**Kick-off: benchtop vision-guided assembly station**

A start-up builds micro-mechanical dies into small plastic housings. Its staff find and measure each die by hand under a microscope, which is slow and differs from person to person. It wants a benchtop vision-guided station that an operator loads and that then locates and measures the parts. The first units must reach pilot users soon. After that we expect 10 a year.

**The work**
- The housing is 21 x 12 mm and 3 mm high, with the die inside.
- There are two production steps. One looks at fine features of the die. The other checks the die's position in a wider view and its height, without touching it. Either must run without a change-over.
- Each step needs a measuring area of at least 90 x 130 mm, for later products.
- A die must be located repeatably to 5 µm, while others work at the same bench.
- Parts and special tooling weigh up to 5 kg.
- The operator loads about once a minute. Parts must be in measuring position within 1.5 s of the start.

**The site**
- Indoor laboratory bench. Room for the station, shut: 1,050 mm wide, 850 mm deep, 1,050 mm high. The bench carries 220 kg.
- Compressed air at 6 bar is at hand.
- The buyer's own control cabinet stands nearby, with computer, motor drives and safety relay. It gives 48 V for motion and 24 V for most other units. The station may draw 200 W lasting.
- Hands must be safe at the loading opening, to ISO 13855.

**Making it**
This is a premium tool: accuracy comes before cost. We are a small special-machine builder. Ten a year pays for no moulds or dies, and one fitter builds each station.

**Design reasoning**

**What the brief comes down to**

Three cases size the station: 5 kg moved into place within 1.5 s, a 5 µm location on a shared bench, and a hand that reaches in during a move. Ten a year means stock sections, sheet, milled pieces and bought precision units.

**1. Move the parts and keep the optics still**

A moving gantry would drag cameras, lenses and their leads about. I fix the optics to a bridge and put the parts on a stacked XY stage.

Two heads stand 134 mm apart, each over its own nest. If one nest served both heads, X would need 134 mm more travel, and its 220 mm base would grow to about 354 mm, all carried by Y. With two nests, X needs only 100 mm. Y has 160 mm, because it also brings the nests forward for loading.

**2. One stone for stage and bridge**

Both stand on a granite plate of 610 x 450 x 100 mm: 0.0275 m³ x 3,000 kg/m³ = 82 kg. Four rubber isolators carry it in a welded steel frame, so a knock on the bench reaches stage and optics together. The guarding and the air cabinet stay on the frame's side of the rubber.

The bridge is 50 x 50 x 4 mm tube, 564 mm wide. About 80 N at the middle of its 514 mm span bends it by FL³/48EI = 4 µm, which is constant. The tooling plate clears the legs by 36 mm at the end of overtravel.

**3. Direct drive on both axes**

A ball screw would reach the speed, but its nut and coupling put compliance between motor and table, and the upper motor would stick out past the end of its base. I choose ironless linear motors: no cogging, and no magnetic pull on the guides. Both axes lie level, so neither needs a brake.

- Y moves about 16.6 kg with payload. Reaching 100 mm/s in 0.1 s takes 16.6 x 1 = 16.6 N.
- X moves about 13.0 kg and needs 13 N.
- Each motor gives 22 N lasting and 83 N peak, which leaves force for guide friction and cables.
- Y's 160 mm of travel and 60 mm of coil need 220 mm of magnets. Fourteen at 15 mm would give 210 mm, so the track has fifteen, 225 mm. The last one stands out behind the table, away from the operator, and Y's coil sits 7.5 mm behind the middle of its base. X has the same track.
- Each axis has two size 12 rails, 102 mm apart, with four preloaded blocks. A 127 N load 56 mm off centre makes 7.1 Nm, or 70 N up and down at the rails; one such block is rated for about 3,900 N at rest.
- An optical encoder on the table's side reads 0.1 µm.

A runaway at full force over 160 mm brings 83 x 0.16 = 13.3 J. A steel dog carries it into a polyurethane bumper: about 7.2 mm of crush at a 3.7 kN peak, to be tested.

**4. Nests that place the part the same way each time**

The tooling plate is 303 stainless, 280 x 155 x 20.5 mm, ground underneath and finished parallel at the nests' seats. The nests are 420 stainless, hardened to 50 HRC and ground, because parts slide on them all day.

A 6 mm air cylinder at 5 bar gives 28.3 x 0.5 = 14 N. Its pusher has a 35° ramp that meets the housing's corner, so one stroke seats the part against two front pins and a side pin. Vacuum holds it down: 125 mm² x 0.06 N/mm² = 7.5 N.

**5. Focus by hand**

The left head is a 10x microscope. The right one has a 2x telecentric lens and a laser height sensor. Parts of one kind should sit at one height, so focus is set at change of product; motors would add two axes and their drives for that. But a 10x objective is sharp over only about 10 µm: the scatter in the dies' height must be measured before release, and if it is larger, the left slide needs a motor.

Each slide is a dovetail with 25 mm of travel and an M8 x 1 screw. One turn moves 1 mm; on a 31 mm knob, 1 mm at the rim is about 10 µm. The thread's 2.5° lead angle holds the head, and a lever locks it.

**6. An open front with a light curtain**

A front door would have to be opened at every load. A curtain leaves the front free. Stopping takes 10 ms in the curtain, about 12 ms in relay and drive, and 16.6 x 0.1 / 83 = 20 ms of braking. At 2,000 mm/s that is 84 mm; ISO 13855 asks for at least 100. The beams lie 117 mm before the table at loading.

Acrylic panes of 5 mm close the other sides. The left one is a service door with a coded switch.

**7. Air and leads on the right**

A stainless cabinet of 102 x 300 x 380 mm holds regulators, valves, ejector and a driver board. Its service side stands in a window of the side pane, so filter, knobs and sockets are reached from outside. The 32 mm grommets pass a camera plug. Both motor cables end at one bulkhead socket; encoders and safety devices have their own feed-throughs.

**Making**

- Frame and bridge: S235 tube, sawn, drilled in jigs, welded and powder coated. The bridge is stress-relieved before its soles and slide face are machined, since welding would pull them out of true.
- Stage bases, tables and camera mounts: milled 6061-T6, anodised. Both stages share one table design.
- Slide bases: milled 303, left uncoated so the ways keep their size.
- Cabinet, tray and guards: 304 sheet, 1.5 mm, cut by laser and folded; one guard plate is 3 mm. All bends share one radius.
- Panes: laser-cut, with a rubber and steel sleeve in each screw hole.
- Bought: granite, guides, motors, encoders, optics, sensors, air units, curtain, switches.

**Assembly and service**

1. Weld and coat the frame; fit feet and isolators; lower the granite.
2. Build Y, then X on its dowels. Press all dowels on the bench, so that no guide block bears the press.
3. Fit the tooling plate, its cover and the nests.
4. Build slides and optics on the bridge; lower it onto the granite.
5. Fit the cabinet, safety devices, leads, door and panes.

A nest lifts out by four screws, with slack in its tubes.

**Check against the brief**

- Two steps without change-over: met, one head and nest for each.
- Measuring area 90 x 130 mm: met. Each camera covers 100 x 131 mm of the tooling plate; with the stage right forward it looks past the plate's rear edge, which costs 29 of Y's 160 mm. With 150 mm of travel the depth would be 121 mm, 9 mm short. The laser stands 29.5 mm before its camera, so the two share 160 - 29.5 = 130.5 mm.
- Location to 5 µm on a shared bench: to be tested. The Y scale lies 73 mm below the die, so 10 µrad of pitch shows as 0.7 µm.
- 5 kg: met for motors and guides, missed in height. Under the head guards it has only 11.5 mm of height above the tooling plate. Solid steel that high over the whole plate weighs only 3.9 kg: how tall will the buyer's tooling be?
- In position within 1.5 s: not shown yet; the clamps close in 3 / 30 = 0.1 s and 117 mm takes 1.17 + 0.1 s, 1.37 s in all. That leaves 0.13 s for valve, vacuum and settling, which is to be tested. If they need more, Y must run faster than 100 mm/s, and the curtain's sum must be done again.
- One load a minute: to be tested with the real measuring routine.
- Room: met, about 915 x 745 x 920 mm over knobs, filter and stop button; the drain tube on the right brings the width to about 950 mm. As it opens, the door sweeps 550 mm out from the left side.
- 220 kg: met by estimate; estimates run from 170 to 195 kg, and 5 kg of load comes on top, so the highest leaves only 20 kg. To be added up piece by piece before release, and weighed.
- 200 W lasting: met; motors 2 x 1.5 A x 48 V = 144 W, the rest about 30 W. Short peaks are higher.
- ISO 13855: to be tested, by measuring the stopping time with the buyer's relay and drives. By calculation 117 mm is enough, and so is 111 mm at the end of overtravel. A runaway that crushes the bumper leaves 117 - 6 - 7.2 = 104 mm; with the beams 5 mm nearer it would leave 99 mm, 1 mm short.
- Cost: not costed.
- First units soon: no dates yet; delivery times for granite, motors and optics must be asked for.
- Ten a year, one fitter: no made piece needs a mould or die, but the 82 kg granite needs a hoist. The hours per station are to be worked out.

Weak spots I accept: the nests pass only 3.5 mm under the head guards, so taller parts need lower nests. Focus has no readout beyond the dial.

One I don't accept: the door's edge. With stops at its two free corners alone it may bend about 41 mm under a 150 N push, against 45 mm covered by the frame, so it has a stop behind the middle of its top and bottom edges too. The longest stretch still free is 415 mm of the front edge, between the latch and the lower stop. Its bend must be worked out, and tested.

**Next**

1. Before release: work out and test the bend of the door's front edge, which keeps hands out.
2. Before release too: ask the buyer about the tooling, since taller tooling needs the head guards and the focus slides higher on the bridge: the laser sensor clears its guard by only 8 mm as drawn, and by 2 mm with its slide right down. The model below doesn't have this change; how far they rise follows from the buyer's answer.
3. Before release too: measure the scatter in the dies' height, which decides whether the left slide needs a motor, and add up the weight.

design.py (build123d, millimetres) builds the pieces and their assembly, and ends with product, the parts list, where each made piece names the folder of its shop programs. Its other words: bodies: what moves as one, the first standing still; joins: how the copies of a body hold; joints: a tree, each at 0 in the pose drawn; stops: copies that meet at the end of a range; couples: gears, screws, belts and cables; cables: drawn only; order: each copy with the way it comes from, and how far; show: about six seconds of the product at work; carries: the load of its use; yearly: how many are made in a year; spec: the ratings, loads, sizes and flows of such a product; drives: what moves each axis; tools: tool points with their payload. Part 1 of 4:

FILE: design.py
"""Benchtop vision-guided station: a linear-motor XY stage under a camera bridge, on granite, in a guarded frame."""
import math
from collections import defaultdict
from functools import cache

from build123d import *


# ---- Fastenings
PITCH = {2: 0.4, 2.5: 0.45, 3: 0.5, 4: 0.7, 5: 0.8, 6: 1, 8: 1.25, 10: 1.5, 12: 1.75, 16: 2}
CLEARANCE = {2.5: 2.9, 3: 3.4, 4: 4.5, 5: 5.5, 6: 6.6, 8: 9, 10: 11}
COUNTERBORE = {2.5: 5, 3: 6.5, 4: 8, 5: 10, 6: 11}
CAP_HEAD = {2.5: 4.5, 3: 5.5, 4: 7, 5: 8.5, 6: 10}
SUNK_HEAD = 2.24  # ISO 10642, times the thread
CLINCH_HOLE, WASHER_T = 5.4, 0.6
SHEET = 1.5  # all bent sheet; the inside bend radius is the same
BEND = 2 * SHEET

# ---- Granite. Heights below count from its top face, unless they are a piece's own.
TOP = 200  # above the bench
GRANITE_W, GRANITE_D, GRANITE_Y = 610, 450, -30
GRANITE_T, ISOLATOR_H, ISOLATOR_STUD = 100, 20, 12

# ---- Frame and guarding
TUBE, TUBE_R, LIGHT_WALL, WALL = 50, 5, 2, 4  # every tube that is tapped has the thicker wall
FRAME_W, FRAME_D, FRAME_X, FRAME_Y = 860, 650, 7, -70
LEFT, RIGHT = FRAME_X - FRAME_W / 2, FRAME_X + FRAME_W / 2
FRONT, BACK = FRAME_Y - FRAME_D / 2, FRAME_Y + FRAME_D / 2
DECK = -GRANITE_T - ISOLATOR_H
ROOF = 710
POST_FOOT = DECK - TUBE
POST_X, POST_Y = (LEFT + TUBE / 2, RIGHT - TUBE / 2), (FRONT + TUBE / 2, BACK - TUBE / 2)
POST_GRID = [-93 + 50 * k for k in range(15)]
CROSS_L, SIDE_L = FRAME_W - 2 * TUBE, FRAME_D - 2 * TUBE
CROSS_HOLES, SIDE_HOLES = (-280, 0, 280), (-160, 0, 160)
BEARER_Y, ISOLATOR_X = (GRANITE_Y - 175, GRANITE_Y + 150), (-220, 220)
FOOT_PLATE_T, FOOT_NUT_T = 12, 6
PANE_T, PANE_HOLE, SLEEVE_L = 5, 9, 6
PANE_SCREWS = (-145, 130, 405, 680)
FRONT_PANE_TOP, FRONT_PANE_SCREWS = -32, (-145, -55)  # closes the front under the sill
DOOR_GAP, HINGE_LEAF, HINGE_REACH, HINGE_PITCH = 2.5, 4, 16, 30
HINGE_Y = BACK - TUBE - DOOR_GAP
HINGE_Z = (-87, 318, 590)
DOOR_W, DOOR_H = SIDE_L - 3 * DOOR_GAP, ROOF - TUBE - DECK - 2 * DOOR_GAP
VENT_D, VENT_PITCH, VENT_Y, VENT_Z = 28, 48.5, -73, -18
DOOR_KNOB, LATCH_Z, LATCH_PITCH, LATCH_Y = (-300, 220), 320, 50, -329
DOOR_STOP_W, DOOR_STOP_L, DOOR_STOP_T, DOOR_STOP_PITCH, DOOR_STOP_SINK = 20, 30, 20, 16, 5
DOOR_STOP_X, DOOR_STOP_Z = LEFT + PANE_T + DOOR_STOP_W / 2, (DECK + TUBE / 2, ROOF - TUBE - TUBE / 2)  # behind the door's two free corners
CURTAIN_Z, CURTAIN_FIELD, CURTAIN_CAP, CURTAIN_PITCH = 323, 650, 8, 560  # the field ends 11.5 over the tray's floor and 12 under the top rail
CURTAIN_W, CURTAIN_D, CURTAIN_STANDOFF = 26, 36, 10
CURTAIN_Y, BEAM_Y, CURTAIN_SCREW_Y = 5, -1, -17.5  # from the posts' middle; the beams lie 117 before the Y table at loading (ISO 13855)
STOP_Z, STOP_PITCH = 344, 48
SILL_W, SILL_BACK, SILL_DEPTH, SILL_RIM, SILL_SIDE_RIM = 664, -288, 15, 22, 14
SILL_D, SILL_LIP, SILL_ARM_X = SILL_BACK - FRONT - 0.5, 15, 250
SILL_SIDE_H = SHEET + 10  # the side rims pass under the curtain's field
SILL_SCREWS = [95 * (k - 2.5) for k in range(6)]
SILL_BAR, SILL_BAR_H, SILL_ARM_R = 20, 40, 3

# ---- Bridge
BRIDGE_W, BRIDGE_H = 564, 196
FOOT_W, FOOT_L, FOOT_T, FOOT_PITCH = 64, 146, 12, 108
LEG_X = (BRIDGE_W - TUBE) / 2
HEAD_X = (-89, 45)  # each head has a nest of its own, for a production step of its own
HEAD_PLATE_W, HEAD_PLATE_H, HEAD_PLATE_T, HEAD_PLATE_Y = 214, 126, 12, 24
WELD_STOCK, WELD_LAND = 2, 5  # soles and slide face are cut once the bridge is welded; the cutter leaves a land along the seam
OPTIC_Y = -35
GUARD_W, GUARD_FRONT, GUARD_LOW, GUARD_TOP, GUARD_PLATE_T = 84, (-72, -76), 112, (170, 130), (SHEET, 3)
GUARD_SCREW_Z, GUARD_SCREW_X, GUARD_SLOT = 177, (47, 24), 6
LEAD_Y, LEAD_HOLE = -11, 10  # the ring light's plug passes its grommet
LEAD_BOW = 10  # slack inside the guard, which the ring light's lead pays out as the head rises
RING_Z, RING_H, RING_SCREW_X = 133, 14, 7
BRIDGE_EARTHS, CABINET_EARTH, LUG_T = [(50, 212), (-22, 212)], (40, 70), 0.8
FRAME_EARTH_Z, FRAME_EARTH_X = POST_GRID[3], 360

# ---- Linear stages, each in its own frame: x across, y along the travel, z up from the seat
STAGE_W, STAGE_H, TABLE_L, TABLE_T = 130, 40, 216, 13
TABLE_Z = STAGE_H - TABLE_T
BASE_L = {"y": 280, "x": 220}
TRAVEL, OVERTRAVEL = {"y": 160, "x": 100}, 6
STAGE_Y, TABLE_X = -146, -11  # where the two tables stand for loading
BASE_Y = STAGE_Y + TRAVEL["y"] / 2
BASE_H, RAIL_SEAT, LEDGE, CHANNEL = 16, 14, 8, 5
RAIL_X, RAIL_W, RAIL_H, RAIL_PITCH = 51, 12, 8, 25  # MGN12
BLOCK_SPOTS = [(x, y) for x in (-RAIL_X, RAIL_X) for y in (-28, 28)]  # they stay on the rails when a bumper is crushed
BLOCK_W, BLOCK_HOLES = 27, [(x, y) for x in (-10, 10) for y in (-7.5, 7.5)]  # MGN12C
RIB_W, RIB_H = 2, 1.5  # the table's datum against its left blocks
TRACK_X, TRACK_W, TRACK_H = -5, 40, 21
TRACK_SCREWS = [(31, y) for y in (-90, -20, 20, 90)]
COIL_L, COIL_SCREWS = 60, [(-13.5, -20), (-13.5, 20)]
TRACK_TAIL, COIL_Y = 15, {"y": 7.5, "x": 0}  # the track's last magnet stands out behind the table, so Y's coil sits behind its base's middle
MOUNT_X = 40.5
MOUNTS = {axis: [(x, y) for x in (-MOUNT_X, MOUNT_X) for y in rows] for axis, rows in (("y", (-100, 0, 100)), ("x", (-50, 50)))}
# A runaway brings 13.3 J (83 N over 160 mm): a bumper takes it in 7.2 mm with 3.7 kN, and passes that to a boss of the base
LANE_X, BUMPER_Z, BUMPER_D, BUMPER_L, BUMPER_STUD = -28.5, 17.5, 14, 20, 6
BOSS_H = BUMPER_Z + BUMPER_D / 2
DOG_W, DOG_L, DOG_DROP, DOG_FLANGE_L, DOG_FLANGE_T, DOG_SCREWS = 13, 28, 16.5, 52, 5, (-20, 20)
STAGE_DOWELS = [(LANE_X, y) for y in (-58, 58)]  # they set X square to Y
SWITCH_W, SWITCH_GAP, SWITCH_SCREWS = 8, 1, (-9, -19)  # from its sensing spot
SWITCH_X = LANE_X + DOG_W / 2 + SWITCH_GAP + SWITCH_W / 2
LIMIT_PAST, SENSING_D = 2, 4  # the dog's round corner trips the switch by 4 past the end of travel, and the table stops before the bumper
TABLE_SINK, DOG_SINK = 6, 5.5
READ_HEAD_SCREWS = [(-12, 7), (12, 7)]
EXIT_L, EXIT_END, EXIT_BORE_Z, EXIT_SCREWS = 22, -80, 13, [(-58, 5.5), (-44, 5.5)]
SOCKET_THREAD, SOCKET_PITCH = 16, 1.5
APRON_H, APRON_GAP, APRON_SCREWS = 38, 1, [(44, 7), (55, 7)]

# ---- Tooling plate and nests
PLATE_W, PLATE_D, PLATE_T, PLATE_Y, PLATE_CORNER = 280, 155, 20.5, 4.5, 8
COVER_SCREWS = [(65 * k, -68) for k in range(-2, 3)] + [(-135, 77), (135, 77), (-131, -29)]
COVER_SCREWS_THROUGH = [(-33, 15), (131, 4)]  # over the rooms for the tubes
PLATE_EARTH = (82, 10)
NEST_W, NEST_D, NEST_T, NEST_Y, NEST_SINK, NEST_RISE = 70, 84, 8, 16, 4.5, 3
FENCE_W, FENCE_L, FENCE_RISE = 3, 74, 1.5
NEST_HOLE_X = 22
PLATE_DOWEL, NEST_DOWEL, PRESS, SLIP = 4, 3, 0.02, 0.03  # each m6 dowel is pressed into the lower piece and slips into the upper
NEST_SCREWS = [(x, y) for x in (-NEST_HOLE_X, NEST_HOLE_X) for y in (-36, 36)]
NEST_DOWELS = [(-NEST_HOLE_X, -13), (NEST_HOLE_X, -13)]
PLATE_SCREWS = [(x + NEST_HOLE_X, NEST_Y + y) for x in HEAD_X for y in (-26, 26)]  # under the nests
PLATE_DOWELS = [(x + NEST_HOLE_X, NEST_Y - 4) for x in HEAD_X]
PLATE_SCREW_SEAT, PLATE_POCKET = 8, 16
FITTING_X, FITTING_Z = [x + 59 + 11 * k for x in HEAD_X for k in range(3)], 10.5
PART_W, PART_D, PART_Y, NEST_PIN = 21, 12, -22, 4
PART_PLAY = 1  # between the part and the pin on its right, which guides it in
NEST_PINS = [(x, PART_Y - (PART_D + NEST_PIN) / 2) for x in (-7, 7)] + [(-(PART_W + NEST_PIN) / 2, PART_Y), ((PART_W + NEST_PIN) / 2 + PART_PLAY, PART_Y - 2)]
PIN_HOLE, VACUUM_DEPTH = NEST_PIN - 0.01, 0.5
PUSHER_W, PUSHER_PLAY, LUG_Y = 30, 0.04, -3
LUG_FLOAT = 0.1  # the rod's screw is locked a quarter turn short of tight: the lug floats on it, and the guides take the ramp's side force
RAMP_ANGLE, RAMP_BACK = 35, 2.5  # the nose meets the part's rear right corner, and drives it against front and left pins at once
GUIDE_SCREWS, GUIDE_SCREW_D = [(-9.5, 17), (9.5, 17)], 4  # shoulder screws in the pusher's slots hold it down
CLAMP_STROKE, CLAMP_SPARE, CYLINDER_Y, CYLINDER_H, PISTON_L = 3, 1, 2, 12, 4  # the part stops the pusher short of the cylinder's end
CYLINDER_W, CYLINDER_SCREWS, CYLINDER_PORTS = 18, [(-6, 5.5), (6, 21.5)], (6.5, 14.5)
THROTTLE_L, SAVER_H = 17, 6

# ---- Focus slides, each in its own frame: x across, y up, z out from the head plate
SLIDE_Z, SLIDE_W, SLIDE_L, SLIDE_FLANGE = 202, 76, 119, 10
DOVETAIL_W, DOVETAIL_TOP, DOVETAIL_ANGLE = 48, 18, 60  # two plungers of 25 N on the gib keep the ways free of play
SLIDE_SCREWS = [(x, y) for x in (-30, 30) for y in (20, 99)]
SLIDE_DOWELS, CARRIAGE_DOWELS = [(-30, 32), (30, 87)], [(0, -38), (0, 28)]
END_BLOCK_T, END_BLOCK_D, END_BLOCK_SCREWS = 14, 27, [(-30, 5), (30, 5)]
STOP_PLATE_T, STOP_PLATE_SCREWS = 5, [(-16.5, 13), (16.5, 13)]
CARRIAGE_L, CARRIAGE_Y, CARRIAGE_FACE, CARRIAGE_FLOOR = 94, 53, 28, 18.5
FOCUS_RANGE = (CARRIAGE_L / 2 - CARRIAGE_Y, SLIDE_L - CARRIAGE_Y - CARRIAGE_L / 2)
GIB_T, GIB_Z, GIB_SEAT = 4, 14.25, 24.5
GIB_SCREWS, PLUNGER_THREAD, LEVER_SPOT, LEVER_THREAD = [(-37, GIB_Z), (29, GIB_Z)], 5, (13, 15), 6
LOCK_SQUEEZE = 0.03  # the handle is indexed to stand upright when tight, 11 degrees after its stud meets the gib
SPINDLE_Z, SPINDLE_D, SPINDLE_PITCH, SPINDLE_FLAT = 12, 8, 1, 3.2
NUT_Y, NUT_SCREW_X, BUSH_D = 35, 7.5, 10
DIAL_D, DIAL_Z, DIAL_H, DIAL_TICKS, TICK_L = 29, 15, 22, 20, 2.5
KNOB_D, KNOB_Z, KNOB_H, HUB_SCREW_Z = 31, 37.5, 21.5, 12
LIGHT_PLUG_SCREW = (-17, 23)

# ---- Optics, in the carriage's frame
CAMERA_PLATE_T, CAMERA_PLATE_SINK = 8, 4
CAMERA_PLATE_FACE = CARRIAGE_FACE + CAMERA_PLATE_T
CAMERA_PLATE_SCREWS = [(x, y) for x in (-32.5, 32.5) for y in (-27, 40)]
OPTIC_Z = HEAD_PLATE_Y - OPTIC_Y
CAMERA_W, CAMERA_H, CAMERA_Y, CAMERA_SCREW_X = 35, 38, (149, 11), 10
JACK_SCREWS, PLUG_SHOULDER = [(-10.5, 0), (10.5, 0)], 12  # Camera Link SDR-26
SEAT_T, SEAT_SHOULDER = OPTIC_Z - CAMERA_W / 2 - CAMERA_PLATE_FACE, 6.5
TONGUE_Y, BAR_SCREWS = 62, [(x, y) for x in (-11, 11) for y in (34, 56)]  # the tongue ends under the dial; the bar passes 8.5 before the knob
C_MOUNT, RMS = 25.4, 20.32  # 1"-32 UN camera thread; 0.8"-36 objective thread
LENS_D, LENS_L, EXTENSION_L = 22, 161, 73  # the tube lens of 180 sits at the tube's foot, so the rays run parallel through the extension
PARFOCAL, WORKING_DISTANCE = 45, 21  # ISO 9345
CLAMP_W, CLAMP_H, CLAMP_D, CLAMP_Y, CLAMP_SCREW_X, CLAMP_BOLT = 52, 24, 45, -16, 19, 16
ARM_X, ARM_T, ARM_L, ARM_LOW, ARM_TIP = 33, 6, 66, -19, -4
ARM_ROOT_SCREWS, ARM_TIP_SCREWS = (-10, 22), (-15, -8)
BRACKET_T, LASER_T, LASER_SCREWS = 6, 27, [(13, -49), (13, -109)]

# ---- Pneumatic cabinet, in its own frame: x to the back, y up, z in from its left wall
CABINET_X, CABINET_Y, CABINET_W, CABINET_D, CABINET_H = 333, -7, 102, 300, 380
CABINET_Z = DECK + CABINET_H / 2
GAUGE_D, GAUGE_BARREL, GAUGE_SPOTS = 43, 36, [(79, 55), (-1, 55)]
UNION_SPOTS = [(48, 159), (65, 159), (80, 150)]
TIE_SPOTS = [(74, 158, z) for z in (-125, -192)]
GROMMET_SPOT, GROMMET_HOLE = (60, 128), 32  # a camera plug passes it
REAR_GROMMET_SPOT = (-110, 27)
# The cabinet's right side stands in a window of the side pane: its lid, air controls and sockets are reached from outside the guard
PANEL_SCREWS, PANEL_SCREW_Z, PANE_GAP = (-130, 130), 88, 3
HATCH, HATCH_SPOT, LID_LAP = (180, 246), (-28, -37), 15
LID_SCREWS = [(HATCH_SPOT[0] + s * (HATCH[0] / 2 + 8), HATCH_SPOT[1] + y) for s in (-1, 1) for y in (-105, 105)]
STRIP_X = 112
FILTER_SPOT, BASE_CONNECTOR_SPOT, BASE_CONNECTOR_D = (STRIP_X, -125), (STRIP_X, 150), 36
CAMERA_SOCKET_SPOTS = [(-105, 145), (-50, 145)]
FEED_THREAD, FEED_PLUG_Z, FEED_PLUG_L = 16, -12, 36  # M12 feed-throughs
FEED_SPOTS = {**{name: (STRIP_X, -50 + 28 * k) for k, name in enumerate(("y encoder", "x encoder", "emitter", "receiver", "door", "stop"))},
              "laser": (-5, 160), "laser enable": (-5, 130)}
CABINET_SCREWS = [(FRAME_Y + y - CABINET_Y, POST_X[1] - CABINET_X) for y in SIDE_HOLES[1:]]
BACK_PLATE, BACK_PLATE_T, BACK_PLATE_SPOT, SPACER_L = (196, 264), 4, (-20, -32), 15
BACK_PLATE_SCREWS, BACK_PLATE_EARTH = [(x, y) for x in (-88, 88) for y in (-122, 122)], (88, 32)
UNIT_PITCH, UNIT_EAR = 44, 3
UNIT_SPOTS = {"Regulator": [(-68, -60), (-5, -60)], "Dump valve": [(-68, 5)], "Valve manifold": [(-58, 75)],
              "Vacuum ejector": [(-5, 5)], "Pressure switch": [(58, 5), (58, -60)]}
REGULATOR_KNOB_D = 24
BOARD_W, BOARD_D, BOARD_T, BOARD_SPOT, STANDOFF_L = 100, 64, 1.6, (30, 80), 8
BOARD_HOLES = [(x, y) for x in (-45, 45) for y in (-27, 27)]
BOARD_PLUGS = {"clamp valve": (-32, 23), "vacuum valve": (-16, 23), "left light": (0, 23), "right light": (16, 23),
               "vacuum switch": (-31, -23), "supply switch": (-17, -23), "control": (6, -23), "supply": (31, -23)}
BULKHEAD_X, BULKHEAD_Y, BULKHEAD_Z, BULKHEAD_THREAD = 312, 20, 24, 22
BULKHEAD_SCREWS = [(19, -13), (19, 13)]
ANGLE_T, BRACKET_ANGLE, STAY_ANGLE = 4, (30, 40, 40), (100, 40, 70)  # stock angle: both legs and the length sawn off
STAY_SCREW_Z, STAY_SCREW_X = POST_GRID[4:6], RIGHT - TUBE - 25
CLIP_Z, BUNDLE_CLIP, CLIP_D, BUNDLE_D, CLIP_T = (50, 0), (235, 178), 5, 12, 1.6


# ======================================================================== Features
CUT = Mode.SUBTRACT
UP, DOWN, TO_LEFT, TO_RIGHT, TO_FRONT, TO_BACK = (0, 0, 1), (0, 0, -1), (-1, 0, 0), (1, 0, 0), (0, -1, 0), (0, 1, 0)
TURNS = {UP: Rot(0, 0, 0), DOWN: Rot(180, 0, 0), TO_LEFT: Rot(0, -90, 0), TO_RIGHT: Rot(0, 90, 0), TO_FRONT: Rot(90, 0, 0), TO_BACK: Rot(-90, 0, 0)}


def facing(way, level, spots):
    """Places on a face that looks along way and lies at level; spots hold the other two coordinates."""
    k = [abs(v) for v in way].index(1)
    return [Pos(*spot[:k], level, *spot[k:]) * TURNS[way] for spot in spots]


def on_face(way, level, spots):
    return Locations(*facing(way, level, spots))


def block(x0, x1, y0, y1, z0, z1, mode=Mode.ADD):
    with Locations((x0, y0, z0)):
        Box(x1 - x0, y1 - y0, z1 - z0, align=Align.MIN, mode=mode)


def rod(d, z0, z1, mode=Mode.ADD):
    with Locations((0, 0, (z0 + z1) / 2)):
        Cylinder(d / 2, z1 - z0, mode=mode)


def pad(w, d, r, z0, z1, spots=((0, 0),), mode=Mode.ADD):
    """A boss or pocket with round corners."""
    with BuildSketch(Plane.XY.offset(z0)) as outline:
        with Locations(*spots):
            RectangleRounded(w, d, r)
    extrude(outline.sketch, amount=z1 - z0, mode=mode)


def prism(plane, corners, start, end, r=0, mode=Mode.ADD):
    with BuildSketch(plane.offset(start)) as outline:
        Polygon(*corners, align=None)
        if r:
            fillet(outline.vertices(), r)
    extrude(outline.sketch, amount=end - start, dir=plane.z_dir, mode=mode)


def hexagon(flats, z0, z1, mode=Mode.ADD):
    with BuildSketch(Plane.XY.offset(z0)) as outline:
        RegularPolygon(flats / 2, 6, major_radius=False)
    extrude(outline.sketch, amount=z1 - z0, mode=mode)


def turned(*profile):
    """A body of revolution through (diameter, z) corners."""
    with BuildSketch(Plane.XZ) as half:
        Polygon((0, profile[0][1]), *[(d / 2, z) for d, z in profile], (0, profile[-1][1]), align=None)
    revolve(half.sketch, Axis.Z)


def drilled(d, depth):
    rod(d, -depth, 0, CUT)


def tapped(m, depth):
    """A blind thread, drilled three pitches deeper."""
    drilled(m, depth)
    drilled(m - PITCH[m], depth + 3 * PITCH[m])


def counterbored(m, depth, sink):
    drilled(CLEARANCE[m], depth)
    drilled(COUNTERBORE[m], sink)


def countersunk(m, depth):
    drilled(CLEARANCE[m], depth)
    Cone(m / 2, SUNK_HEAD * m / 2, (SUNK_HEAD - 1) * m / 2, align=(Align.CENTER, Align.CENTER, Align.MAX), mode=CUT)


def flange(a, b, out, up, length, wing=0):
    """A square bend from the edge a-b of a sheet's outer face, and its wall, which stands wing past each end of the bend."""
    a, b, out = Vector(a), Vector(b), Vector(out)
    along = (b - a).normalized()
    plane = Plane(origin=a, x_dir=out, z_dir=out.cross(Vector(up)))
    with BuildSketch(plane) as knee:
        with Locations((0, BEND)):
            Circle(BEND)
            Circle(SHEET, mode=CUT)
        Rectangle(BEND, BEND, align=Align.MIN, mode=Mode.INTERSECT)
    extrude(knee.sketch, amount=(b - a).length, dir=along)
    with BuildSketch(Plane(origin=a - along * wing, x_dir=out, z_dir=plane.z_dir)) as wall:
        with Locations((SHEET, BEND)):
            Rectangle(SHEET, length - BEND, align=Align.MIN)
    extrude(wall.sketch, amount=(b - a).length + 2 * wing, dir=along)


def box_tube(plane, start, end, w=TUBE, h=TUBE, wall=WALL, r=TUBE_R):
    with BuildSketch(plane.offset(start)) as section:
        RectangleRounded(w, h, r)
        RectangleRounded(w - 2 * wall, h - 2 * wall, r - wall, mode=CUT)
    extrude(section.sketch, amount=end - start)


def pair(half):
    return -half, half


# ======================================================================== Frame and guarding
def post(*rows):
    """A corner post with rows of M4 holes: (face, offset from the face's middle, heights)."""
    with BuildPart() as piece:
        box_tube(Plane.XY, POST_FOOT, ROOF)
        for way, aside, heights in rows:
            with on_face(way, sum(way) * TUBE / 2, [(aside, z) for z in heights]):
                drilled(4, WALL)
    return piece.part


HINGE_SCREWS = [z + dz for z in HINGE_Z for dz in pair(HINGE_PITCH / 2)]
CURTAIN_SCREWS = [CURTAIN_Z + dz for dz in pair(CURTAIN_PITCH / 2)]
LATCH_SCREWS = [LATCH_Z + dz for dz in pair(LATCH_PITCH / 2)]
DOOR_STOP_SCREWS = [z + dz for z in DOOR_STOP_Z for dz in pair(DOOR_STOP_PITCH / 2)]
STOP_SCREWS = [STOP_Z + dz for dz in pair(STOP_PITCH / 2)]


def make_rear_left_post():
    return post((TO_FRONT, 0, POST_GRID), (TO_RIGHT, 0, POST_GRID), (TO_BACK, 0, PANE_SCREWS), (TO_LEFT, HINGE_Y + HINGE_REACH - POST_Y[1], HINGE_SCREWS))


def make_rear_right_post():
    return post((TO_FRONT, 0, POST_GRID), (TO_LEFT, 0, POST_GRID), (TO_BACK, 0, PANE_SCREWS), (TO_RIGHT, 0, PANE_SCREWS))


def make_front_left_post():
    return post((TO_RIGHT, CURTAIN_SCREW_Y, CURTAIN_SCREWS), (TO_BACK, 0, [*LATCH_SCREWS, *CLIP_Z]), (TO_FRONT, 0, FRONT_PANE_SCREWS),
                (TO_BACK, DOOR_STOP_X - POST_X[0], DOOR_STOP_SCREWS))


def make_front_right_post():
    return post((TO_LEFT, CURTAIN_SCREW_Y, CURTAIN_SCREWS), (TO_FRONT, 0, [*STOP_SCREWS, *CLIP_Z, *FRONT_PANE_SCREWS]), (TO_RIGHT, 0, PANE_SCREWS))


def rail(length, holes, m=4, w=TUBE, h=TUBE, wall=WALL, r=TUBE_R, under=()):
    """A frame member along x, with holes in its top wall: threads for screws, or one plain vent for welding."""
    with BuildPart() as piece:
        box_tube(Plane.YZ, -length / 2, length / 2, w, h, wall, r)
        with on_face(UP, h / 2, [(x, 0) for x in holes]):
            drilled(m, wall)
        if under:
            with on_face(DOWN, -h / 2, under):
                drilled(m, wall)
    return piece.part


@cache
def make_cross_rail():
    return rail(CROSS_L, [0], wall=LIGHT_WALL)


def make_sill_rail():
    return rail(CROSS_L, CROSS_HOLES)


@cache
def make_side_rail():
    return rail(SIDE_L, SIDE_HOLES, under=[(x, POST_X[0] - DOOR_STOP_X) for x in pair(DOOR_STOP_PITCH / 2)])  # the left two carry a door stop each


@cache
def make_bearer():
    return rail(CROSS_L, ISOLATOR_X, 8)


def make_sill_bar():
    return rail(SILL_W - 2 * SILL_SIDE_RIM, SILL_SCREWS, w=SILL_BAR, h=SILL_BAR_H)


SILL_ARM_L = SILL_BACK - SILL_BAR - FRONT - TUBE


@cache
def make_sill_arm():
    return rail(SILL_ARM_L, [0], w=SILL_BAR, h=SILL_BAR, wall=LIGHT_WALL, r=SILL_ARM_R)


@cache
def make_foot_plate():
    with BuildPart() as piece:
        pad(TUBE, TUBE, TUBE_R, 0, FOOT_PLATE_T)
        rod(12, 0, FOOT_PLATE_T, CUT)
    return piece.part


def pane(x0, x1, y0, y1, *holes, window=None):
    with BuildPart() as piece:
        with BuildSketch():
            with Locations((x0, y0)):
                RectangleRounded(x1 - x0, y1 - y0, 3, align=Align.MIN)
            for d, spots in holes:
                with Locations(*spots):
                    Circle(d / 2, mode=CUT)
            if window:
                with Locations(window[:2]):
                    RectangleRounded(*window[2:], 8, mode=CUT)
        extrude(amount=PANE_T)
    return piece.part


REAR_PANE_HOLES = [(x, z) for x in POST_X for z in PANE_SCREWS]
SIDE_PANE_HOLES = [(y, z) for y in POST_Y for z in PANE_SCREWS]
FRONT_PANE_HOLES = [(x, z) for x in POST_X for z in FRONT_PANE_SCREWS]
ROOF_HOLES = [(x, FRAME_Y + y) for x in POST_X for y in SIDE_HOLES]
DOOR_HINGE_HOLES = [(HINGE_Y - HINGE_REACH, z) for z in HINGE_SCREWS]
DOOR_LATCH_HOLES = [(LATCH_Y, z) for z in LATCH_SCREWS]


def make_rear_pane():
    return pane(LEFT, RIGHT, POST_FOOT, ROOF, (PANE_HOLE, REAR_PANE_HOLES))


def make_side_pane():
    return pane(FRONT, BACK, POST_FOOT, ROOF, (PANE_HOLE, SIDE_PANE_HOLES), window=(CABINET_Y, CABINET_Z, CABINET_D + 2 * PANE_GAP, CABINET_H + 2 * PANE_GAP))


def make_front_pane():
    return pane(LEFT, RIGHT, POST_FOOT, FRONT_PANE_TOP, (PANE_HOLE, FRONT_PANE_HOLES))


def make_roof_pane():
    return pane(LEFT, RIGHT, FRONT, BACK, (PANE_HOLE, ROOF_HOLES))


def make_door_pane():
    vents = [(VENT_Y + VENT_PITCH * (i - 4.5), VENT_Z + VENT_PITCH * k) for i in range(10) for k in (-1, 0, 1)]
    edge, sill = HINGE_Y - DOOR_GAP, DECK + DOOR_GAP
    return pane(edge - DOOR_W, edge, sill, sill + DOOR_H, (VENT_D, vents), (PANE_HOLE, DOOR_HINGE_HOLES + DOOR_LATCH_HOLES + [DOOR_KNOB]))


@cache
def make_door_stop():
    """The shut door lies on four of these, behind its free corners and the middle of its top and bottom edges."""
    with BuildPart() as piece:
        pad(DOOR_STOP_W, DOOR_STOP_L, 2, 0, DOOR_STOP_T)
        with on_face(UP, DOOR_STOP_T, [(0, y) for y in pair(DOOR_STOP_PITCH / 2)]):
            counterbored(4, DOOR_STOP_T, DOOR_STOP_SINK)
    return piece.part


def make_sill_tray():
    """A shallow loading tray; its origin is under the middle of its rear edge."""
    half, rear = SILL_W / 2 - SILL_SIDE_RIM - SHEET, -SILL_RIM - BEND
    knee, side_knee = SILL_DEPTH - BEND, SILL_SIDE_H - BEND
    with BuildPart() as piece:
        block(-half, half, -SILL_D, rear, 0, SHEET)
        flange((-half, rear, 0), (half, rear, 0), TO_BACK, UP, knee)
        flange((-half, rear + SHEET, knee), (half, rear + SHEET, knee), UP, TO_BACK, SILL_RIM + SHEET)
        flange((-half, -SILL_D, SHEET), (half, -SILL_D, SHEET), TO_FRONT, DOWN, SILL_LIP)  # a round edge for the operator's wrists
        for s in pair(1):
            flange((s * half, BEND - SILL_D, 0), (s * half, rear - BEND, 0), (s, 0, 0), UP, side_knee)
            flange((s * (half + SHEET), BEND - SILL_D, side_knee), (s * (half + SHEET), rear - BEND, side_knee), UP, (s, 0, 0), SILL_SIDE_RIM)
        corners = piece.edges().filter_by(Axis.Z).group_by(Axis.X)
        fillet(corners[0] + corners[-1], 5)
        with on_face(UP, SILL_DEPTH, [(x, -SILL_BAR / 2) for x in SILL_SCREWS]):
            drilled(CLEARANCE[5], SHEET)
        with on_face(UP, SHEET, [(x, POST_Y[0] - SILL_BACK) for x in CROSS_HOLES]):
            drilled(CLEARANCE[5], SHEET)
    return piece.part


# ======================================================================== Bridge
GUARD_SCREWS = [[(x + dx, GUARD_SCREW_Z) for dx in pair(half)] for x, half in zip(HEAD_X, GUARD_SCREW_X)]
BEAM_Z = BRIDGE_H - TUBE / 2


def mitre(x, side):
    """Cuts a bridge tube's end at 45 degrees through x on its axis; the top stays long."""
    prism(Plane.XZ, [(x - side * TUBE, -TUBE), (x + side * TUBE, -TUBE), (x + side * TUBE, TUBE)], -TUBE, TUBE, mode=CUT)


def make_bridge_beam():
    with BuildPart() as piece:
        box_tube(Plane.YZ, -BRIDGE_W / 2, BRIDGE_W / 2)
        for side in pair(1):
            mitre(side * LEG_X, side)
        with on_face(TO_FRONT, -TUBE / 2, [(x, z - BEAM_Z) for spots in GUARD_SCREWS for x, z in spots]):
            drilled(4, WALL)
        with on_face(TO_BACK, TUBE / 2, [(BUNDLE_CLIP[0], BUNDLE_CLIP[1] - BEAM_Z)]):
            drilled(4, WALL)
    return piece.part


@cache
def make_bridge_leg():
    with BuildPart() as piece:
        box_tube(Plane.YZ, 0, BRIDGE_H - FOOT_T)
        mitre(BEAM_Z - FOOT_T, 1)
    return piece.part


@cache
def make_bridge_foot():
    with BuildPart() as piece:
        pad(FOOT_W, FOOT_L, 5, 0, FOOT_T)
        with on_face(UP, FOOT_T, [(0, y) for y in pair(FOOT_PITCH / 2)]):
            countersunk(10, FOOT_T)
    return piece.part


HEAD_PLATE_X = sum(HEAD_X) / 2


def on_head_plate(spots):
    """Holes of both slides, as the head plate has them."""
    return [(head - HEAD_PLATE_X + x, SLIDE_Z - BRIDGE_H + y) for head in HEAD_X for x, y in spots]


def make_head_plate():
    with BuildPart() as piece:
        with BuildSketch() as outline:
            Rectangle(HEAD_PLATE_W, HEAD_PLATE_H, align=(Align.CENTER, Align.MIN))
            fillet(outline.vertices().group_by(Axis.Y)[-1], 3)
        extrude(amount=HEAD_PLATE_T)
        block(*pair(HEAD_PLATE_W / 2), 0, WELD_LAND, HEAD_PLATE_T, HEAD_PLATE_T + WELD_STOCK)
        with on_face(UP, HEAD_PLATE_T, on_head_plate(SLIDE_SCREWS)):
            drilled(CLEARANCE[5], HEAD_PLATE_T)
        with on_face(UP, HEAD_PLATE_T, on_head_plate(SLIDE_DOWELS)):
            drilled(PLATE_DOWEL - PRESS, HEAD_PLATE_T)
        with on_face(DOWN, 0, [(x - HEAD_PLATE_X, z - BRIDGE_H) for x, z in BRIDGE_EARTHS]):
            tapped(4, 8)
    return piece.part


def guard_hood(k):
    """A finger guard upside down about the optical axis: top, two sides and a front that is notched for the nest."""
    half, front, rear, height = GUARD_W / 2 - BEND, GUARD_FRONT[k] - OPTIC_Y + BEND, -OPTIC_Y - GUARD_PLATE_T[k], GUARD_TOP[k] - GUARD_LOW
    block(-half, half, front, rear, 0, SHEET)
    flange((-half, front, 0), (half, front, 0), TO_FRONT, UP, height, wing=BEND - 0.5)
    block(-12, 12, front - BEND, front, height - 2, height, CUT)
    for s in pair(1):
        flange((s * half, front, 0), (s * half, rear, 0), (s, 0, 0), UP, height)


def make_light_guard():
    with BuildPart() as piece:
        guard_hood(0)
        rod(32, 0, SHEET, CUT)
        with on_face(DOWN, 0, [(0, LEAD_Y - OPTIC_Y)]):
            drilled(LEAD_HOLE, SHEET)
    return piece.part


def make_guard_plate():
    with BuildPart() as piece:
        pad(104, 62, 5, 0, GUARD_PLATE_T[0], [(0, -20)])
        with BuildSketch() as slots:
            with Locations(*[(x, -GUARD_SLOT / 2) for x in pair(GUARD_SCREW_X[0])]):
                SlotCenterToCenter(GUARD_SLOT, CLEARANCE[4], rotation=90)
        extrude(slots.sketch, amount=GUARD_PLATE_T[0], mode=CUT)
        with on_face(UP, GUARD_PLATE_T[0], [(x, RING_Z - GUARD_SCREW_Z) for x in pair(RING_SCREW_X)]):
            drilled(CLEARANCE[3], GUARD_PLATE_T[0])
    return piece.part


def make_laser_guard():
    with BuildPart() as piece:
        guard_hood(1)
        # One window for the lens, the laser's beam and its slanted return
        prism(Plane.XY, [(-35, -35), (15, -35), (15, 15), (-15, 15), (-15, -22), (-35, -22)], 0, SHEET, r=3, mode=CUT)
    return piece.part


def make_laser_guard_plate():
    low, top = GUARD_LOW - GUARD_SCREW_Z, GUARD_TOP[1] - GUARD_SCREW_Z
    half = [(GUARD_W / 2, low), (GUARD_W / 2, top + 2), (32, top + 12), (32, 10)]
    with BuildPart() as piece:
        prism(Plane.XY, half + [(-x, y) for x, y in reversed(half)], 0, GUARD_PLATE_T[1], r=2)
        with on_face(UP, GUARD_PLATE_T[1], [(x, 0) for x in pair(GUARD_SCREW_X[1])]):
            drilled(CLEARANCE[4], GUARD_PLATE_T[1])
    return piece.part


# ======================================================================== Stages
def rail_holes(axis):
    count = (BASE_L[axis] - 10) // RAIL_PITCH + 1  # the end holes keep at least 5 from the rail's ends
    return [RAIL_PITCH * (k - (count - 1) / 2) for k in range(count)]


def boss_face(axis):
    """Where a bumper sits, from the base's middle."""
    return TRAVEL[axis] / 2 + OVERTRAVEL + DOG_L / 2 + BUMPER_L


def sensing_spot(axis):
    return TRAVEL[axis] / 2 + DOG_L / 2 + LIMIT_PAST


def switch_screws(axis):
    return [(SWITCH_X, s * (sensing_spot(axis) + y)) for s in pair(1) for y in SWITCH_SCREWS]


def coil_screws(axis):
    return [(x, y + COIL_Y[axis]) for x, y in COIL_SCREWS]


def base_earth(axis):
    return TRACK_X - 9, BASE_L[axis] / 2 - 26


def base_blank(axis):
    """A stage's base without its holes: rail seats, ledge, channel, and a boss at each end of the dog's lane."""
    half, edge, shoulder = BASE_L[axis] / 2, STAGE_W / 2, RAIL_X - RAIL_W / 2
    ledge, channel = TRACK_X - 2, TRACK_X + TRACK_W + 2
    boss, face = LANE_X + BUMPER_D / 2 + 0.5, boss_face(axis)
    # The left rail lies against its shoulder; the right one has room to be set parallel.
    prism(Plane.XZ, [(-edge, 0), (edge, 0), (edge, RAIL_SEAT), (shoulder - 0.5, RAIL_SEAT), (shoulder - 0.5, BASE_H), (channel, BASE_H), (channel, CHANNEL),
                     (ledge, CHANNEL), (ledge, LEDGE), (boss, LEDGE), (boss, BASE_H), (-shoulder, BASE_H), (-shoulder, RAIL_SEAT), (-edge, RAIL_SEAT)], -half, half)
    prism(Plane.XY, [(-channel, -face), (ledge, -face), (ledge, face), (-channel, face)], LEDGE, BASE_H, r=3.5, mode=CUT)
    for y0, y1 in ((-half, -face), (face, half)):
        block(-channel, boss, y0, y1, BASE_H, BOSS_H)


def stage_base(axis, scale_side):
    half, edge = BASE_L[axis] / 2, STAGE_W / 2
    with BuildPart() as piece:
        base_blank(axis)
        with on_face(UP, BASE_H, MOUNTS[axis]):
            counterbored(5, BASE_H, BASE_H - LEDGE)
        with on_face(UP, RAIL_SEAT, [(x, y) for x in pair(RAIL_X) for y in rail_holes(axis)]):
            tapped(3, 6)
        with on_face(UP, LEDGE, coil_screws(axis) + switch_screws(axis)):
            drilled(3, LEDGE)
        with on_face(UP, LEDGE, [base_earth(axis)]):
            drilled(4, LEDGE)
        with on_face(scale_side, scale_side[0] * edge, READ_HEAD_SCREWS):
            tapped(3, 6)
        with on_face(TO_BACK, half, EXIT_SCREWS):
            tapped(3, 6)
        for way in (TO_FRONT, TO_BACK):
            with on_face(way, way[1] * half, [(LANE_X, BUMPER_Z)]):
                drilled(BUMPER_STUD, half - boss_face(axis))
            if axis == "x":
                with on_face(way, way[1] * half, APRON_SCREWS):
                    tapped(3, 6)
        if axis == "x":
            with on_face(UP, LEDGE, STAGE_DOWELS):
                drilled(PLATE_DOWEL + SLIP, LEDGE)
    return piece.part


def make_lower_stage_base():
    return stage_base("y", TO_RIGHT)


def make_upper_stage_base():
    return stage_base("x", TO_LEFT)


TABLE_BLOCK_SCREWS = [(x + dx, y + dy) for x, y in BLOCK_SPOTS for dx, dy in BLOCK_HOLES]


def crosswise(spots, sense=1):
    """Holes of the piece above, as the table that lies across under it has them: the tooling plate is turned left on its table, the upper base right."""
    return [(-sense * y, sense * x) for x, y in spots]


@cache
def make_stage_table():
    datum = BLOCK_W / 2 - RAIL_X
    with BuildPart() as piece:
        pad(STAGE_W, TABLE_L, 2, 0, TABLE_T)
        block(datum, datum + RIB_W, *pair(TABLE_L / 2), -RIB_H, 0)
        pad(DOG_W + 0.4, DOG_FLANGE_L + 0.4, 2.5, TABLE_T - DOG_SINK, TABLE_T, [(LANE_X, 0)], CUT)
        pad(DOG_W + 0.2, DOG_L + 0.1, 2.5, 0, TABLE_T, [(LANE_X, 0)], CUT)  # the slot's ends bear the dog's blow
        with on_face(UP, TABLE_T, TABLE_BLOCK_SCREWS):
            counterbored(3, TABLE_T, TABLE_SINK)
        with on_face(UP, TABLE_T, TRACK_SCREWS):
            counterbored(4, TABLE_T, TABLE_SINK)
        with on_face(UP, TABLE_T, [(LANE_X, y) for y in DOG_SCREWS]):
            drilled(4, TABLE_T)
        with on_face(UP, TABLE_T, crosswise(PLATE_SCREWS) + crosswise(MOUNTS["x"], -1)):
            drilled(5, TABLE_T)
        with on_face(UP, TABLE_T, crosswise(PLATE_DOWELS) + crosswise(STAGE_DOWELS, -1)):
            drilled(PLATE_DOWEL - PRESS, TABLE_T)
    return piece.part


@cache
def make_stop_dog():
    """Hangs through the table from its flange: its ends meet the bumpers, and its side trips the limit switches."""
    with BuildPart() as piece:
        pad(DOG_W, DOG_FLANGE_L, 2.5, 0, DOG_FLANGE_T)
        pad(DOG_W, DOG_L, 2.5, DOG_SINK - TABLE_T - DOG_DROP, 0)
        with on_face(UP, DOG_FLANGE_T, [(0, y) for y in DOG_SCREWS]):
            countersunk(4, DOG_FLANGE_T)
    return piece.part


@cache
def make_cable_exit():
    """Closes the lane at a base's end and leads its wires to the motor socket."""
    with BuildPart() as piece:
        prism(Plane.XZ, [(EXIT_END, 1), (TRACK_X - 3, 1), (TRACK_X - 3, 24), (EXIT_END, 24)], -EXIT_L, 0, r=1.5)
        prism(Plane.XZ, [(-36, LEDGE - 1), (-11, LEDGE - 1), (-11, 21), (-36, 21)], 4 - EXIT_L, 0, r=4.5, mode=CUT)
        with on_face(TO_LEFT, EXIT_END, [(EXIT_L / 2, EXIT_BORE_Z)]):
            drilled(SOCKET_THREAD, 12)
            drilled(SOCKET_THREAD - SOCKET_PITCH, 16)
            drilled(8, 50)
        with on_face(TO_BACK, EXIT_L, EXIT_SCREWS):
            counterbored(3, EXIT_L, EXIT_L - 15)
    return piece.part


def make_stage_apron():
    """The bright front cover of the upper stage, with a tab round each end of its base."""
    face, half = STAGE_W / 2 + APRON_GAP + SHEET, BASE_L["x"] / 2 - SHEET
    with BuildPart() as piece:
        prism(Plane.YZ, [(-half, 0.5), (half, 0.5), (half, 13.5), (half - 2, 13.5), (half - 2, 15.5), (half + BEND, 15.5), (half + BEND, APRON_H),
                         (-half - BEND, APRON_H), (-half - BEND, 15.5), (2 - half, 15.5), (2 - half, 13.5), (-half, 13.5)], face - SHEET, face)
        for s in pair(1):
            flange((face, s * half, 0.5), (face, s * half, 13.5), (0, s, 0), TO_LEFT, 29)
            with on_face((0, s, 0), s * (half + BEND), APRON_SCREWS):
                drilled(3.6, SHEET)
    return piece.part


def nest_outline(play):
    x, y = NEST_W / 2 + play, NEST_D / 2 + play
    return [(-x, -y), (-5 - play, -y), (-5 - play, -y - 12), (24 + play, -y - 12), (24 + play, -y), (x, -y), (x, y), (-x, y)]


def plate_blank(height, floor, play):
    """The tooling plate's outline, with a recess for each nest."""
    with BuildSketch() as outline:
        with Locations((0, PLATE_Y)):
            Rectangle(PLATE_W, PLATE_D)
        chamfer(outline.vertices().group_by(Axis.Y)[0], PLATE_CORNER)
        fillet(outline.vertices().group_by(Axis.Y)[-1], 4)
    extrude(outline.sketch, amount=height)
    for x in HEAD_X:
        prism(Plane.XY, [(x + u, NEST_Y + v) for u, v in nest_outline(play)], floor, height, r=4.5, mode=CUT)


def make_plate_cover():
    with BuildPart() as piece:
        plate_blank(SHEET, 0, 0.7)
        with on_face(UP, SHEET, COVER_SCREWS + COVER_SCREWS_THROUGH):
            drilled(3.6, SHEET)
    return piece.part


def make_tooling_plate():
    rear = PLATE_Y + PLATE_D / 2
    seat = PLATE_T - NEST_SINK
    with BuildPart() as piece:
        plate_blank(PLATE_T, seat, 0.4)
        # Underneath: a window for each clamp cylinder and its throttles, a room for its tubes, and a way between them
        pad(26, 62, 5.5, 0, seat, [(x, NEST_Y) for x in HEAD_X], CUT)
        pad(30, 17, 5.5, 0, seat, [(x + 14, NEST_Y + 10.5) for x in HEAD_X], CUT)
        pad(48, PLATE_D - 14, 6.5, 0, PLATE_POCKET, [(x + 66, PLATE_Y + 1) for x in HEAD_X], CUT)
        for x in HEAD_X:
            block(x, x + 66, NEST_Y + 2, NEST_Y + 19, 0, 12, CUT)
        with on_face(UP, seat, PLATE_SCREWS):
            counterbored(5, seat, seat - PLATE_SCREW_SEAT)
        with on_face(UP, seat, PLATE_DOWELS):
            drilled(PLATE_DOWEL + SLIP, seat)
        with on_face(UP, seat, [(x + u, NEST_Y + v) for x in HEAD_X for u, v in NEST_SCREWS]):
            tapped(3, 6)
        with on_face(UP, seat, [(x + u, NEST_Y + v) for x in HEAD_X for u, v in NEST_DOWELS]):
            drilled(NEST_DOWEL - PRESS, seat)
        with on_face(UP, PLATE_T, COVER_SCREWS):
            tapped(3, 5.5)
        with on_face(UP, PLATE_T, COVER_SCREWS_THROUGH):
            drilled(3, PLATE_T - PLATE_POCKET)
        with on_face(TO_BACK, rear, [(x, FITTING_Z) for x in FITTING_X]):
            drilled(6, 12)
        with on_face(TO_BACK, rear, [PLATE_EARTH]):
            tapped(4, 8)
    return piece.part


@cache
def make_nest():
    high, guide, fence = NEST_T + NEST_RISE, PUSHER_W / 2, FENCE_W - NEST_W / 2
    with BuildPart() as piece:
        prism(Plane.XY, nest_outline(0), 0, NEST_T, r=4.5)
        prism(Plane.XY, nest_outline(0), NEST_T, high, r=4.5)
        # The land and the pusher's track between its two guides
        prism(Plane.XY, [(fence, -NEST_D), (NEST_W, -NEST_D), (NEST_W, 0), (guide, 0), (guide, NEST_D), (-guide, NEST_D), (-guide, 0), (fence, 0)], NEST_T, high, r=3.5, mode=CUT)
        block(-NEST_W / 2, fence, -NEST_D / 2, -FENCE_L / 2, NEST_T, high, CUT)
        block(-NEST_W / 2, fence, *pair(FENCE_L / 2), high, high + FENCE_RISE)  # finger fence
        pad(13, 11, 3.5, 0, NEST_T, [(0, LUG_Y - 1)], CUT)  # for the pusher's lug
        with on_face(UP, high, NEST_SCREWS):
            counterbored(3, high, high - 4)
        with on_face(UP, NEST_T, NEST_DOWELS):
            drilled(NEST_DOWEL + SLIP, NEST_T)
        with on_face(UP, NEST_T, NEST_PINS):
            drilled(PIN_HOLE, NEST_T)
        pad(PART_W - 4, PART_D - 4, 3.5, NEST_T - VACUUM_DEPTH, NEST_T, [(0, PART_Y)], CUT)  # vacuum draws the part onto the ground land with 7 N
        with on_face(UP, NEST_T, [(0, PART_Y)]):
            drilled(1.5, NEST_T)
        with on_face(DOWN, 0, [(0, PART_Y)]):
            tapped(3, 4.5)
        with on_face(DOWN, 0, CYLINDER_SCREWS):
            drilled(2.5, NEST_T)
        with on_face(UP, NEST_T, GUIDE_SCREWS):
            drilled(3, NEST_T)
    return piece.part


@cache
def make_pusher():
    half, top, slope = PUSHER_W / 2 - 0.1, NEST_RISE - PUSHER_PLAY, math.tan(math.radians(RAMP_ANGLE))
    x, y = PART_W / 2, PART_Y + PART_D / 2
    nose, tip = y + RAMP_BACK, y - CLAMP_STROKE
    with BuildPart() as piece:
        with BuildSketch(Plane.XY.offset(PUSHER_PLAY)) as outline:
            Polygon((-10, nose), (x - RAMP_BACK * slope, nose), (x + CLAMP_STROKE * slope, tip), (half, tip), (half, 50), (-half, 50), (-half, 0), (-10, -8), align=None)
            fillet([v for v in outline.vertices() if v.Y > tip + 1], 3.5)
            fillet([v for v in outline.vertices() if v.Y < tip + 1], 0.8)
            with Locations(*[(slot, 22) for slot, _ in GUIDE_SCREWS]):
                SlotOverall(22, GUIDE_SCREW_D + 0.2, rotation=90, mode=CUT)
        extrude(amount=top - PUSHER_PLAY)
        pad(8, 5, 1, -NEST_T - CYLINDER_H / 2 - 3.5, PUSHER_PLAY, [(0, LUG_Y - 2.5)])  # lug for the piston rod
        with on_face(TO_BACK, LUG_Y, [(0, -NEST_T - CYLINDER_H / 2)]):
            drilled(CLEARANCE[2.5], 5)
        with on_face(UP, top, [(0, LUG_Y - 2.5), (0, 7)]):
            drilled(5, 0.6)
    return piece.part


# ======================================================================== Focus slides
def flank(z):
    """Half the dovetail's width at height z."""
    return DOVETAIL_W / 2 - (DOVETAIL_TOP - z) / math.tan(math.radians(DOVETAIL_ANGLE))

@cache
def make_slide_base():
    half = [(SLIDE_W / 2, 0), (SLIDE_W / 2, SLIDE_FLANGE), (flank(SLIDE_FLANGE), SLIDE_FLANGE), (flank(DOVETAIL_TOP - 1), DOVETAIL_TOP - 1),
            (flank(DOVETAIL_TOP - 1), DOVETAIL_TOP), (12, DOVETAIL_TOP), (12, 4)]
    with BuildPart() as piece:
        prism(Plane.XZ, half + [(-x, z) for x, z in reversed(half)], -SLIDE_L, 0)
        with on_face(DOWN, 0, SLIDE_SCREWS):
            drilled(5, SLIDE_FLANGE)
        with on_face(DOWN, 0, SLIDE_DOWELS):
            drilled(PLATE_DOWEL + SLIP, SLIDE_FLANGE)
        with on_face(TO_BACK, SLIDE_L, END_BLOCK_SCREWS):
            tapped(4, 8)
        with on_face(TO_FRONT, 0, STOP_PLATE_SCREWS):
            tapped(3, 6)
    return piece.part


WAY_ROOM = (0, GIB_T + 0.3)  # beyond the dovetail's left and right flank
CARRIAGE_LOW = SLIDE_FLANGE


@cache
def make_slide_carriage():
    lip = CARRIAGE_LOW + 0.6
    sides = [[(s * flank(lip) + room, CARRIAGE_LOW), (s * flank(lip) + room, lip), (s * flank(CARRIAGE_FLOOR) + room, CARRIAGE_FLOOR)] for s, room in zip(pair(1), WAY_ROOM)]
    with BuildPart() as piece:
        block(*pair(SLIDE_W / 2), *pair(CARRIAGE_L / 2), CARRIAGE_LOW, CARRIAGE_FACE)
        prism(Plane.XZ, sides[1] + sides[0][::-1], *pair(CARRIAGE_L / 2), mode=CUT)
        with on_face(UP, CARRIAGE_FACE, CAMERA_PLATE_SCREWS):
            tapped(4, 9.5)
        with on_face(UP, CARRIAGE_FACE, [(x, NUT_Y) for x in pair(NUT_SCREW_X)]):
            counterbored(3, CARRIAGE_FACE - CARRIAGE_FLOOR, 4)
        with on_face(UP, CARRIAGE_FACE, CARRIAGE_DOWELS):
            drilled(NEST_DOWEL - PRESS, CARRIAGE_FACE - CARRIAGE_FLOOR)
        with on_face(TO_RIGHT, SLIDE_W / 2, GIB_SCREWS):
            drilled(PLUNGER_THREAD, 15)
        with on_face(TO_RIGHT, SLIDE_W / 2, [LEVER_SPOT]):
            drilled(LEVER_THREAD, 15)
        with on_face(TO_RIGHT, SLIDE_W / 2, [LIGHT_PLUG_SCREW]):
            tapped(3, 6)
    return piece.part


GIB_SECTION = [(flank(z) + t, z) for z, t in ((GIB_Z - 3.5, 0), (GIB_Z - 3.5, GIB_T), (GIB_Z + 3.5, GIB_T), (GIB_Z + 3.5, 0))]


@cache
def make_gib():
    with BuildPart() as piece:
        prism(Plane.XZ, GIB_SECTION, *pair(CARRIAGE_L / 2 - 1))
        with on_face(TO_RIGHT, GIB_SEAT + GIB_T, [*GIB_SCREWS, LEVER_SPOT]):
            drilled(4, GIB_T)
    return piece.part


@cache
def make_focus_nut():
    back = CARRIAGE_FLOOR - SPINDLE_Z
    with BuildPart() as piece:
        pad(22, 2 * back, 1, -6, 6)
        rod(SPINDLE_D, -6, 6, CUT)
        with on_face(TO_FRONT, -back, [(x, 0) for x in pair(NUT_SCREW_X)]):
            tapped(3, 6)
    return piece.part


@cache
def make_end_block():
    with BuildPart() as piece:
        pad(SLIDE_W, END_BLOCK_D, 1, 0, END_BLOCK_T, [(0, -END_BLOCK_D / 2)])
        with on_face(UP, END_BLOCK_T, [(0, -SPINDLE_Z)]):
            drilled(BUSH_D, END_BLOCK_T)
        with on_face(UP, END_BLOCK_T, [(x, -z) for x, z in END_BLOCK_SCREWS]):
            counterbored(4, END_BLOCK_T, 4)
        with on_face(UP, END_BLOCK_T, [(DIAL_D / 2 + 2, -SPINDLE_Z)]):  # the dial's index dot
            drilled(1.5, 0.5)
    return piece.part


@cache
def make_stop_plate():
    with BuildPart() as piece:
        pad(SLIDE_W, 20, 1, -STOP_PLATE_T, 0, [(0, 10 - END_BLOCK_D)])
        with on_face(DOWN, -STOP_PLATE_T, [(x, -z) for x, z in STOP_PLATE_SCREWS]):
            countersunk(3, STOP_PLATE_T)
    return piece.part


SPINDLE_SHANK, SPINDLE_TOP, SPINDLE_END = SPINDLE_D - 0.04, 53, -47
COLLAR_D, COLLAR_T, RELIEF_D, RELIEF_W = 12, 3, 6.5, 2.5


@cache
def make_focus_screw():
    relief = -COLLAR_T - RELIEF_W
    with BuildPart() as piece:
        turned((SPINDLE_D - 1.6, SPINDLE_END), (SPINDLE_D, SPINDLE_END + 0.8), (SPINDLE_D, relief), (RELIEF_D, relief), (RELIEF_D, -COLLAR_T), (COLLAR_D, -COLLAR_T),
               (COLLAR_D, 0), (SPINDLE_SHANK, 0), (SPINDLE_SHANK, SPINDLE_TOP - 0.5), (SPINDLE_SHANK - 1, SPINDLE_TOP))
        block(*pair(SPINDLE_D), -SPINDLE_D, -SPINDLE_FLAT, DIAL_Z + 5, SPINDLE_TOP, CUT)
    return piece.part


@cache
def make_focus_dial():
    with BuildPart() as piece:
        turned((DIAL_D, 0), (DIAL_D, DIAL_H - 2), (DIAL_D - 4, DIAL_H))
        rod(SPINDLE_D, 0, DIAL_H, CUT)
        with PolarLocations(DIAL_D / 2, DIAL_TICKS):  # 0.05 mm a tick
            rod(1, 0, TICK_L, CUT)
        with on_face(TO_FRONT, -DIAL_D / 2, [(0, HUB_SCREW_Z)]):
            drilled(4, DIAL_D / 2)
    return piece.part


KNOB_NECK_D, KNOB_NECK_H, KNOB_BORE = 22, 8, 16


@cache
def make_focus_knob():
    with BuildPart() as piece:
        turned((KNOB_NECK_D, 0), (KNOB_NECK_D, KNOB_NECK_H), (KNOB_D - 2, KNOB_NECK_H), (KNOB_D, KNOB_NECK_H + 1), (KNOB_D, KNOB_H - 1.5), (KNOB_D - 3, KNOB_H))
        rod(SPINDLE_D, 0, KNOB_BORE, CUT)
        rod(SPINDLE_D - 0.2, 0, KNOB_BORE + 1, CUT)
        with on_face(TO_FRONT, -KNOB_D / 2, [(0, HUB_SCREW_Z)]):
            drilled(4, KNOB_D / 2)
    return piece.part


# ======================================================================== Optics mounts
def carriage_holes():
    with on_face(UP, CAMERA_PLATE_T, CAMERA_PLATE_SCREWS):
        drilled(CLEARANCE[4], CAMERA_PLATE_T)
    with on_face(UP, CAMERA_PLATE_T, CARRIAGE_DOWELS):
        drilled(NEST_DOWEL + SLIP, CAMERA_PLATE_T)


def make_microscope_plate():
    with BuildPart() as piece:
        with BuildSketch() as outline:
            RectangleRounded(SLIDE_W, CARRIAGE_L, 3)
            RectangleRounded(CAMERA_W, TONGUE_Y, 3, align=(Align.CENTER, Align.MIN))
            fillet([v for v in outline.vertices() if abs(v.Y - CARRIAGE_L / 2) < 0.1 and abs(v.X) < CAMERA_W / 2 + 0.1], 8)
        extrude(amount=CAMERA_PLATE_T)
        carriage_holes()
        with on_face(UP, CAMERA_PLATE_T, BAR_SCREWS):
            drilled(3, CAMERA_PLATE_T)
        with on_face(UP, CAMERA_PLATE_T, [(x, 9) for x in pair(20)]):
            drilled(25, 3)
        with on_face(DOWN, 0, [(x, CLAMP_Y) for x in pair(CLAMP_SCREW_X)]):
            counterbored(4, CAMERA_PLATE_T, CAMERA_PLATE_SINK + 0.5)
    return piece.part


def make_camera_bar():
    """Steadies the microscope's camera from the front of the plate; the tube and its clamp set the axis."""
    low, high = BAR_SCREWS[0][1] - 8, CAMERA_Y[0] + 16
    with BuildPart() as piece:
        pad(CAMERA_W, high - low, 3, 0, SEAT_T, [(0, (low + high) / 2)])
        with on_face(UP, SEAT_T, BAR_SCREWS + [(x, CAMERA_Y[0]) for x in pair(CAMERA_SCREW_X)]):
            drilled(CLEARANCE[3], SEAT_T)
    return piece.part
